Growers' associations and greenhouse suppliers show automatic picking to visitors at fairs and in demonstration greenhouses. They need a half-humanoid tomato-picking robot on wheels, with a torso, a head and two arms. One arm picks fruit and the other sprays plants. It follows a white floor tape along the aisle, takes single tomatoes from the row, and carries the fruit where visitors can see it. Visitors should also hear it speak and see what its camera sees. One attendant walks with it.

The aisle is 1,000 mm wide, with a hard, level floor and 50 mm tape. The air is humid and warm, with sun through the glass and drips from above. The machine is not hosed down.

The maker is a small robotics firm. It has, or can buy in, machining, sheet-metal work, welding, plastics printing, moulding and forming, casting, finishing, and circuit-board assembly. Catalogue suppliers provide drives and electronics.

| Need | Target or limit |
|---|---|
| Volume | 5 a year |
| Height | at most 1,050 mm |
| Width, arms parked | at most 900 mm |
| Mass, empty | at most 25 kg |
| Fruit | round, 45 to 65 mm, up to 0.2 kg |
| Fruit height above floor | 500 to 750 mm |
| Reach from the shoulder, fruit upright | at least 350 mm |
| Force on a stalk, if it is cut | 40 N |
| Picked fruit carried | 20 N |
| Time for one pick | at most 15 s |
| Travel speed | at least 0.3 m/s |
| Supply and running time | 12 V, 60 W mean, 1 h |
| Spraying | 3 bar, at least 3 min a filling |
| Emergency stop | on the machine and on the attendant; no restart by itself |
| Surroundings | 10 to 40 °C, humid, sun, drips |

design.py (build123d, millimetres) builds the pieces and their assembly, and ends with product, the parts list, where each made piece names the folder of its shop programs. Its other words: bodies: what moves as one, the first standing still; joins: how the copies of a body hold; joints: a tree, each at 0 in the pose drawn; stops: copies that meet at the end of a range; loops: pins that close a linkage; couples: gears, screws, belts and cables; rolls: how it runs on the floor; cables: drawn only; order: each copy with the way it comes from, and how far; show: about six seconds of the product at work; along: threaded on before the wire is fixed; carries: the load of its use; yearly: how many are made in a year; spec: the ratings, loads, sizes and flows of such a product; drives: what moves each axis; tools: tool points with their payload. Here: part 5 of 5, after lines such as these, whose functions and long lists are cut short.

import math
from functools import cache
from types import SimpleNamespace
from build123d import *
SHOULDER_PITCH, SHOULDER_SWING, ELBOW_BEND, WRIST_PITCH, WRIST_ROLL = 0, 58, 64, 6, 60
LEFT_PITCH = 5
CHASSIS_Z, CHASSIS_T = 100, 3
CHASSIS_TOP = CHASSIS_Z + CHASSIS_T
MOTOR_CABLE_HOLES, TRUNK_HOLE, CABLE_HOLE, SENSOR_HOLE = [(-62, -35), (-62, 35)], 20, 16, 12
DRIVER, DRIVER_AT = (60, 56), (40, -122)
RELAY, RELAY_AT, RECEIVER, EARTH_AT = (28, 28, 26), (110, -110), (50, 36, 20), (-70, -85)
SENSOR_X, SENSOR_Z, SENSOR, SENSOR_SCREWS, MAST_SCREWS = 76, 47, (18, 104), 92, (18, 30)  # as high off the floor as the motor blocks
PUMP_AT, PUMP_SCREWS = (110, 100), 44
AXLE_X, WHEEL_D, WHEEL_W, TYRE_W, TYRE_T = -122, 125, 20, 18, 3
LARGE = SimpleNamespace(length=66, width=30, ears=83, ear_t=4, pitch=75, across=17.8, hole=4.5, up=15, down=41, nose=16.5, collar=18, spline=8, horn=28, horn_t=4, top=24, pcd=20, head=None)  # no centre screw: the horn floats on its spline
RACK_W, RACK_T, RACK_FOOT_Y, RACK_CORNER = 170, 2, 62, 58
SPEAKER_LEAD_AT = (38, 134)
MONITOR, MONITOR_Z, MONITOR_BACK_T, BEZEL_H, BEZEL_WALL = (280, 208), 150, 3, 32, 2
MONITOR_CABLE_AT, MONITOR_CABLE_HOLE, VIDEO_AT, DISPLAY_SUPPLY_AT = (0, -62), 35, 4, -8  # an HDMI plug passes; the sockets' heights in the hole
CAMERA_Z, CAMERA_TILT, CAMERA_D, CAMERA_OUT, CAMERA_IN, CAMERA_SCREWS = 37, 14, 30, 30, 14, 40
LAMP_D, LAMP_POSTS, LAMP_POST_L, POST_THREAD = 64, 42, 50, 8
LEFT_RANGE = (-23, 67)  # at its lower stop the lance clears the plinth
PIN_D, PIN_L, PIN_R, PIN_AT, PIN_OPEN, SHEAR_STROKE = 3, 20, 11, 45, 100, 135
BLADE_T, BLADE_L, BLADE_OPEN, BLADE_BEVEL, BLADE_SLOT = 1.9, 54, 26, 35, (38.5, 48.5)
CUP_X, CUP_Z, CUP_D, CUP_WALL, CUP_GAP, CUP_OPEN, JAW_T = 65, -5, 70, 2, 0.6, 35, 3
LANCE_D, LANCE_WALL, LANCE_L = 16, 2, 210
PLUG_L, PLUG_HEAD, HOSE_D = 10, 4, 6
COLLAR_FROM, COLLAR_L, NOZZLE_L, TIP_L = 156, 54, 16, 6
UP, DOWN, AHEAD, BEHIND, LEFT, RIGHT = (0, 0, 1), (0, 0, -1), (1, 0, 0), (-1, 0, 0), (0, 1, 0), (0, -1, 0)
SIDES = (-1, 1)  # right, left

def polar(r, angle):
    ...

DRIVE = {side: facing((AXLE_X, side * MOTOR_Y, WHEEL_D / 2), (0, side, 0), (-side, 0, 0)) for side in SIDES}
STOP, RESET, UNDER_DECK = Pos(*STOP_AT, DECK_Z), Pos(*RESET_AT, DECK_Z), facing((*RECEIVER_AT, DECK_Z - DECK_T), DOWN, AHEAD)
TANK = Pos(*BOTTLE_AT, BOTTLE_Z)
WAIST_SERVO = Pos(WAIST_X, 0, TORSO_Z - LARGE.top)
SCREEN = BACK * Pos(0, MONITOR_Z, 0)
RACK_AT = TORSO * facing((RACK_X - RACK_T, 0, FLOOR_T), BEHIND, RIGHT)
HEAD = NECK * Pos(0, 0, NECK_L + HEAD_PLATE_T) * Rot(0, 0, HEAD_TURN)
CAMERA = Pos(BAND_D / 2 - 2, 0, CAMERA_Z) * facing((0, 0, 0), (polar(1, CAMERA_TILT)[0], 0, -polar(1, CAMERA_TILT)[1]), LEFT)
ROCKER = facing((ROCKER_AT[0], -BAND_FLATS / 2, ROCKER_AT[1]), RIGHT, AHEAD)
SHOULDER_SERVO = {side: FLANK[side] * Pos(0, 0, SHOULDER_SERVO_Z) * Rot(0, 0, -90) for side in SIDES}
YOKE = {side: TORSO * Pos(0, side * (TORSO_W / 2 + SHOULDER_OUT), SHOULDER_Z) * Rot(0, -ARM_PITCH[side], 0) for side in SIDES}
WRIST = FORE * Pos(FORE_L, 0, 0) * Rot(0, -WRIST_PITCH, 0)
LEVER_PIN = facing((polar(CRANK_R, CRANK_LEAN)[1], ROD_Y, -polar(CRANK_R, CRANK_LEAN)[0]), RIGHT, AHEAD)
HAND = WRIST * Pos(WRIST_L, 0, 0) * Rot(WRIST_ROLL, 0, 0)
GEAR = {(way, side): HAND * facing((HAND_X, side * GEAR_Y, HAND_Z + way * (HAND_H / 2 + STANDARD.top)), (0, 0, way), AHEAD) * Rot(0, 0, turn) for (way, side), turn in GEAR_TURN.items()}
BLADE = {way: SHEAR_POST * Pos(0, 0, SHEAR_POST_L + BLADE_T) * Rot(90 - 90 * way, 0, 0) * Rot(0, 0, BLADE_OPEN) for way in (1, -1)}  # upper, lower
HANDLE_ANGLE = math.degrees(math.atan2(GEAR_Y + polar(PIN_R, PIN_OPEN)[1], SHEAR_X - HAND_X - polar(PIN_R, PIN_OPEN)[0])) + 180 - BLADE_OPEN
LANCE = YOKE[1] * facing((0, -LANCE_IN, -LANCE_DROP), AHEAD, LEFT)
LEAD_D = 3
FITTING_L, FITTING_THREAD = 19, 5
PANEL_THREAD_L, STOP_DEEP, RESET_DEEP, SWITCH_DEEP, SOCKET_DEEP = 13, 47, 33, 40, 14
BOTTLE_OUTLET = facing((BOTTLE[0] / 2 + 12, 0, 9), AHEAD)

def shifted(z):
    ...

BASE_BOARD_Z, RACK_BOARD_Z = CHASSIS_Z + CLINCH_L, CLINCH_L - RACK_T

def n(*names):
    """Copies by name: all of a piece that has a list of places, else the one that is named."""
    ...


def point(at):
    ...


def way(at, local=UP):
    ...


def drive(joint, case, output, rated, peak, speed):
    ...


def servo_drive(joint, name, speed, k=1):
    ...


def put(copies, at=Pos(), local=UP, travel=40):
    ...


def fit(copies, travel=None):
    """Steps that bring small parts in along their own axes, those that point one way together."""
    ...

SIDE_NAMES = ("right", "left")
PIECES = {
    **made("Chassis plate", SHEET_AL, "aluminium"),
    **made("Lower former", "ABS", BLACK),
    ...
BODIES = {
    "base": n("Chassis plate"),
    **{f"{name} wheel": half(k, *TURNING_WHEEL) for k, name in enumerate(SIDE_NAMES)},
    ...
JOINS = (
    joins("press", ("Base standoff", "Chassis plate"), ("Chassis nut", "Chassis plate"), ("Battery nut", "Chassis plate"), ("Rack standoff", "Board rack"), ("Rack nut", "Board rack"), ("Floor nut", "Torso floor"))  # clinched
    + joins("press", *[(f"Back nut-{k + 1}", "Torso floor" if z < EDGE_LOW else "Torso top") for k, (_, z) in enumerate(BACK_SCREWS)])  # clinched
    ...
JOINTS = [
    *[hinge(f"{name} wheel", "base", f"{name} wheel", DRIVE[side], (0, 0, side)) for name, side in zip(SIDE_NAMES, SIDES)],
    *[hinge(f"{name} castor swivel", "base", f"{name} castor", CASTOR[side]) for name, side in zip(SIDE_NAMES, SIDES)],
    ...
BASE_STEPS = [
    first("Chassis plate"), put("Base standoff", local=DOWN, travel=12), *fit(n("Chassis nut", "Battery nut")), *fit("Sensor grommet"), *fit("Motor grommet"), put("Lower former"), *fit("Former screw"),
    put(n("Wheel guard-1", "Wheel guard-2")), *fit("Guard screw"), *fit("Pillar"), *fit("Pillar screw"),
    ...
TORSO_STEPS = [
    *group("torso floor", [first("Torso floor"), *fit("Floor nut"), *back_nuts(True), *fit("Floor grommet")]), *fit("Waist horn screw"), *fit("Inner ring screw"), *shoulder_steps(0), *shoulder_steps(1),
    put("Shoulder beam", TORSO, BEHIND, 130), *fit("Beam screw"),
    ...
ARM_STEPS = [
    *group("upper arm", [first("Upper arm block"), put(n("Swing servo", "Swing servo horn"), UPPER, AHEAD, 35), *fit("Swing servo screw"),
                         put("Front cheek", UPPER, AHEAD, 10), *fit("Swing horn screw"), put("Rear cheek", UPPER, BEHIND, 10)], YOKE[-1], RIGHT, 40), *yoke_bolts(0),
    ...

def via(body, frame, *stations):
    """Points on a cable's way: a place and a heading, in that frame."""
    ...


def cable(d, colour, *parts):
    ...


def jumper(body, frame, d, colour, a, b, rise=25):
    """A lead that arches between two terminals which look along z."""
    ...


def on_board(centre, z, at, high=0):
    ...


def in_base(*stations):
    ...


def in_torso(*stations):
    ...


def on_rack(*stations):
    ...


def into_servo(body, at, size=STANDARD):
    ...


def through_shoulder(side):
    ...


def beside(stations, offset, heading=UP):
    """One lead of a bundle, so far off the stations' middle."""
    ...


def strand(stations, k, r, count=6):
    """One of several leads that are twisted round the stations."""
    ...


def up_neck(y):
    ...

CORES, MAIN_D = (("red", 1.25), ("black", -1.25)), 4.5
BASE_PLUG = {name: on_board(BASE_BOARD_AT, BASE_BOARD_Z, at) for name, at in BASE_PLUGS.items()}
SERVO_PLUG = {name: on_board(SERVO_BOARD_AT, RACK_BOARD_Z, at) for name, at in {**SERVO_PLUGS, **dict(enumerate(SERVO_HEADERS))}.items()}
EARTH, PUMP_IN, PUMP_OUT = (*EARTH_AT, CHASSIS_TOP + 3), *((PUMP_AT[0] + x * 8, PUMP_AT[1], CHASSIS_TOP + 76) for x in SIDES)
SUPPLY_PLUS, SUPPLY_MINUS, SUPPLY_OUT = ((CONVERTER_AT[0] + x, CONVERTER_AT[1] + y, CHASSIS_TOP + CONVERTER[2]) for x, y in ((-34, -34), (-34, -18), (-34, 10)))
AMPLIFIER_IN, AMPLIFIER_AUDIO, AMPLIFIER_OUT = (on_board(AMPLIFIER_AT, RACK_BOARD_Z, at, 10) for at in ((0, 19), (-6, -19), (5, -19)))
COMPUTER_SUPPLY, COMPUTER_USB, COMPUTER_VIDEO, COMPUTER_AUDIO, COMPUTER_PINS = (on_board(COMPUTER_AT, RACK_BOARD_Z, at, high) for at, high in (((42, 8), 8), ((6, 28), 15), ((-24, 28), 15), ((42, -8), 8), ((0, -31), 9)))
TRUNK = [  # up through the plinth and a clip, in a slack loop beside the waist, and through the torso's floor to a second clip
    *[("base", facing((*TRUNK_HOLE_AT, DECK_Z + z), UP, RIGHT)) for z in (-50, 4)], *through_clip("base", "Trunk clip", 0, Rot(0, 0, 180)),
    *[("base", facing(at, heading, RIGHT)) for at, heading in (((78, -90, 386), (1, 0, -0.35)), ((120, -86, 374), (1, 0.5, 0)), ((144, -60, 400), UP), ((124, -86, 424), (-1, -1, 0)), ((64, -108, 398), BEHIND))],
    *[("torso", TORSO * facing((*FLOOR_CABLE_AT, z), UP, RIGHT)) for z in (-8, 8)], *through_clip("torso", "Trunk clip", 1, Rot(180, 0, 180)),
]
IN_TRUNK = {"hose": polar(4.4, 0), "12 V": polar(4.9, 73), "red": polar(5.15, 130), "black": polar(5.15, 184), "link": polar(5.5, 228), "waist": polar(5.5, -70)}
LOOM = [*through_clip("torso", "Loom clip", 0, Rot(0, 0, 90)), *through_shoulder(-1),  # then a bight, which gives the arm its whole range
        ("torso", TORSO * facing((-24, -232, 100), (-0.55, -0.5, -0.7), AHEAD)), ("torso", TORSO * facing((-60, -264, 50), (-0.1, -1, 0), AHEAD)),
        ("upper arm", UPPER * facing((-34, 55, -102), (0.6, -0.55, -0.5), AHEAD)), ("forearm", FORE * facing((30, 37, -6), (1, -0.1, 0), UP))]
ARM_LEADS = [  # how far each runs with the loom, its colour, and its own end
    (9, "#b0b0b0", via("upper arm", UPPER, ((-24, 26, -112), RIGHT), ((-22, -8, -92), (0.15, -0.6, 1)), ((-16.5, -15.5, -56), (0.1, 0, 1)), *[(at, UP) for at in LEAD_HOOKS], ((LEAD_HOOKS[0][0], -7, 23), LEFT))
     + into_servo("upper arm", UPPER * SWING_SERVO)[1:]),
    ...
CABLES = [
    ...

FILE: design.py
    *[cable(1.6, colour, via("base", RESET * Pos(3.2 * dx, 0, 0), ((0, 0, -RESET_DEEP), DOWN)),
            via("base", Pos(dx, dx, 0), ((-160, 80, 270), (0.6, -1, -0.4)), ((-55, 32, 230), (1, -0.2, -0.8)), (BASE_PLUG["reset"], DOWN))) for colour, dx in CORES],
    cable(4, "yellow", via("base", UNDER_DECK, ((RECEIVER[0] / 2, 0, RECEIVER[2]), UP)), in_base(((90, 30, 250), (-1, -0.2, -0.5)), (BASE_PLUG["radio"], DOWN))),
    *[cable(1.6, colour, via("base", Pos(dx, 0, 0), (BASE_PLUG["pump"], UP)), in_base(((62, 80 + dx, 140), (1, 1, -0.3)), ((PUMP_AT[0] - 14, PUMP_AT[1] + dx, CHASSIS_TOP + 21), AHEAD))) for colour, dx in CORES],
    cable(3, "grey", in_base(((SENSOR_X, 0, SENSOR_Z + 5), UP), ((SENSOR_X, 0, CHASSIS_TOP + 10), UP), ((45, -14, 160), (-1, -0.5, 0)), (BASE_PLUG["line sensor"], DOWN))),
    *[cable(d, colour, via("base", DRIVE[side], ((-side * dx, 5.5, -115), DOWN)), in_base(((AXLE_X + 18, side * 4, 68 + dx), AHEAD), ((x - 14, y * 0.8, 72 + dx), (1, side * 0.6, 0.5)), ((x - dx, y, CHASSIS_Z - 6), UP), ((x - dx, y, CHASSIS_TOP + 10), UP),
                                                                                               (((x + end[0]) / 2, y - 5 if dx > 0 else y / 3, 165 + dx), (1, (end[1] - y) / 200, 0)), (end, DOWN)))
      for side, name, (x, y) in zip(SIDES, SIDE_NAMES, MOTOR_CABLE_HOLES)
      for d, colour, dx, end in ((3, "black", 3, on_board(DRIVER_AT, BASE_BOARD_Z, (23, side * 6), 10)), (2.5, "grey", -3, BASE_PLUG[f"{name} encoder"]))],
    *[cable(MAIN_D, "#ece6dc", via("base", Pos(0, 4 * dx, 0), (SUPPLY_OUT, UP), ((70, -30, 245), (-1, -0.7, 0.6))), beside(TRUNK, IN_TRUNK[core]),
            via("torso", RACK_AT * Pos(0, 3 * dx, 0), ((62, 76, 46), (-1, 0, 0.3)), ((10, 70, 48), BEHIND), (SERVO_PLUG["supply"], DOWN))) for core, dx in CORES],
    cable(5, "#ece6dc", in_base((BASE_PLUG["torso"], UP), ((-14, -50, 220), (0, -0.5, 1))), beside(TRUNK, IN_TRUNK["12 V"]), on_rack(((84, 120, 36), (-0.2, 1, 0.3)), ((62, 180, 44), (-0.2, 1, 0)), (AMPLIFIER_IN, DOWN))),
    cable(3, "#ece6dc", in_base((BASE_PLUG["link"], UP)), beside(TRUNK, IN_TRUNK["link"]), on_rack(((60, 105, 44), (-1, 0.8, 0.3)), ((0, 138, 44), (-1, 0.4, -0.2)), (COMPUTER_PINS, DOWN))),
    cable(LEAD_D, "#d08a30", on_rack((SERVO_PLUG[1], UP), ((20, 96, 34), (1, -0.1, 0))), beside(TRUNK[:1:-1], IN_TRUNK["waist"], DOWN),
          in_base(((-2, -62, 386), LEFT), ((30, -34, 375), (1, 0.2, 0)), ((70, -14, 374), LEFT)), into_servo("base", WAIST_SERVO, LARGE)),
    *[cable(LEAD_D, "#d08a30", on_rack((SERVO_PLUG[k], UP)), in_torso(((10, side * 75, 128), (-0.3, side, 0.3))), into_servo("torso", SHOULDER_SERVO[side], LARGE)) for k, side in ((0, 1), (2, -1))],
    *[cable(LEAD_D, colour, on_rack((SERVO_PLUG[k + 3], UP), ((SERVO_PLUG[k + 3][0] + 4, 124, 28), (0.5, 1, 0))), strand(LOOM[:count], k, 3.2), end) for k, (count, colour, end) in enumerate(ARM_LEADS)],
    jumper("torso", RACK_AT, 2.5, "grey", COMPUTER_PINS, SERVO_PLUG["computer"], 32),
    jumper("torso", RACK_AT, 4, "grey", AMPLIFIER_IN, COMPUTER_SUPPLY, 22),
    jumper("torso", RACK_AT, 2.5, "black", COMPUTER_AUDIO, AMPLIFIER_AUDIO, 20),
    *[jumper("torso", RACK_AT * Pos(dx, 0, 0), 1.6, colour, AMPLIFIER_OUT, (*SPEAKER_LEAD_AT, -RACK_T), 16) for colour, dx in CORES],
    *[cable(d, colour, on_rack((start, UP)), in_torso(((-35, y, 150), (-0.4, 0, -1))), via("torso", SCREEN * Pos(*MONITOR_CABLE_AT), ((0, y, -30), UP), ((0, y, MONITOR_BACK_T), UP)))
      for d, colour, start, y in ((5, "black", COMPUTER_VIDEO, VIDEO_AT), (4, "grey", AMPLIFIER_IN, DISPLAY_SUPPLY_AT))],
    cable(3.5, "black", on_rack((COMPUTER_USB, UP)), up_neck(5), via("torso", HEAD, ((28, 2, 38), (1, 0, 0.4))), via("torso", HEAD * CAMERA, ((0, 0, -CAMERA_IN - 10), UP))),
    *[cable(1.6, colour, on_rack((AMPLIFIER_IN, UP)), up_neck(dx - 4), via("torso", HEAD, ((10, -28, 32 + dx), (-0.3, -1, 0.2))), via("torso", HEAD * ROCKER, ((6, 4 * dx, -17), UP))) for colour, dx in CORES],
    *[cable(1.6, colour, via("torso", HEAD * ROCKER, ((-6, 4 * dx, -17), DOWN)), via("torso", HEAD, ((dx - 16, -22, 30), LEFT), ((dx - 16, -4, LAMP_POST_L), UP))) for colour, dx in CORES],
    cable(HOSE_D, "white", via("base", TANK * BOTTLE_OUTLET, ((0, 0, 0), UP)), in_base(((78, 165, 175), (0.3, -0.4, 1)), ((92, 126, 214), (0.4, -1, 0)), (PUMP_IN, DOWN))),
    cable(HOSE_D, "white", in_base((PUMP_OUT, UP), ((70, 10, 265), (-0.7, -1, 0.15))), beside(TRUNK, IN_TRUNK["hose"]),
          in_torso(((10, -84, 92), (-1, 0.6, 0.2)), ((-30, 0, 84), LEFT), ((-24, 80, 135), (0.4, 1, 0.6))), beside(through_shoulder(1), (0, 0)),
          via("left arm", YOKE[1], ((-55, -28, -72), (-1, 0, 0.2)), ((-100, -34, -90), DOWN)), via("left arm", LANCE, ((0, -2, -65), (0, 0.1, 1)), ((0, 0, -PLUG_HEAD - FITTING_L), UP))),
]

product = {
    "name": "Greenhouse tomato-picking robot",
    "yearly": 5,
    "pieces": PIECES,
    "bodies": BODIES,
    "joins": JOINS,
    "joints": JOINTS,
    "loops": [
        {"between": ["rod", "wrist"], "at": point(WRIST * LEVER_PIN), "axis": way(WRIST * LEVER_PIN)},
        *[{"between": [blade, gear], "type": "slot", "at": point(GEAR[1, -up] * Pos(*polar(PIN_R, PIN_AT))), "axis": way(HAND), "along": way(BLADE[up] * Rot(0, 0, HANDLE_ANGLE), AHEAD)}
          for up, blade, gear in ((1, "upper blade", "shear idler"), (-1, "lower blade", "shear gear"))],
    ],
    "stops": [{"joint": "left shoulder", "at": end - LEFT_PITCH, "between": n("Left hub disc", "Stop pin")} for end in LEFT_RANGE],
    "couples": [
        {"follows": "shear idler", "drive": "shears", "ratio": -1, "between": ["Hand gear-2", "Hand gear-1"]},
        {"follows": "cup idler", "drive": "cup", "ratio": -1, "between": ["Hand gear-4", "Hand gear-3"]},
    ],
    "drives": [
        *[drive(f"{name} wheel", f"Gear motor-{k + 1}", f"Gear motor shaft-{k + 1}", 3, 6, 360) for k, name in enumerate(SIDE_NAMES)],
        servo_drive("waist", "Waist servo", 30),
        servo_drive("shoulder pitch", "Shoulder servo", 60),
        servo_drive("shoulder swing", "Swing servo", 60),
        servo_drive("elbow", "Elbow servo", 60),
        servo_drive("wrist crank", "Wrist servo", 90),
        servo_drive("wrist roll", "Roll servo", 120),
        servo_drive("shears", "Hand servo", 180),
        servo_drive("cup", "Hand servo", 60, 2),
        servo_drive("left shoulder", "Shoulder servo", 45, 2),
    ],
    "tools": [{"on": "Left jaw-1", "at": point(HAND * Pos(CUP_X, 0, CUP_Z)), "payload_kg": 0.2}],
    "rolls": {"along": [1, 0, 0], "wheels": [[f"{name} {joint}", f"{piece}-{k + 1}"] for joint, piece in (("wheel", "Tyre"), ("castor wheel", "Castor wheel")) for k, name in enumerate(SIDE_NAMES)]},
    "cables": CABLES,
    "order": [*BASE_STEPS, *TORSO_STEPS, *ARM_STEPS, put("Tray", travel=20), *fit("Tray washer", 20), *fit("Tray screw", 40), *fit("Tomato", 30), put("Stalked tomato", travel=30), put("Picked tomato", HAND, UP, 30)],
    "show": [
        {"move": {"roll": 250}, "seconds": 1},
        {"move": {"waist": 50, "shoulder pitch": 75, "shoulder swing": -48, "elbow": -35, "wrist crank": -15, "wrist roll": -WRIST_ROLL, "cup": 30, "left shoulder": 35}, "seconds": 1.5},
        {"move": {"cup": 0}, "seconds": 0.5},
        {"move": {"shears": SHEAR_STROKE}, "seconds": 0.7},
        {"move": {"waist": -12, "shoulder pitch": -8, "shoulder swing": -34, "elbow": 32, "wrist crank": -14, "wrist roll": -34, "shears": 0, "left shoulder": 0}, "seconds": 1.5},
        {"move": {"shoulder pitch": -14, "shoulder swing": -44, "elbow": 5, "wrist crank": 22, "wrist roll": -46}, "seconds": 0.7},
        {"move": {"cup": CUP_OPEN}, "seconds": 0.6},
    ],
    "carries": [{"on": ["Tray-1"], "newtons": 20}],
    "spec": {
        "grams": 21600,
        "volts": 12,
        "watts": 60,  # mean draw while picking; at that rate the battery gives 88 Wh
        "run_hours": 1,
        "work": [{"drive": "shears", "by": "motor", "out": "lower blade", "travel": BLADE_OPEN, "newtons": 800, "rated": 670}],  # 40 N on a stalk, 20 from the pivot
        "flows": [{"of": "water", "bar": 3, "in": point(LANCE * shifted(PLUG_L / 2)), "out": point(LANCE * shifted(LANCE_L + NOZZLE_L + TIP_L - 0.3)), "bore": 0.7}],
    },
}
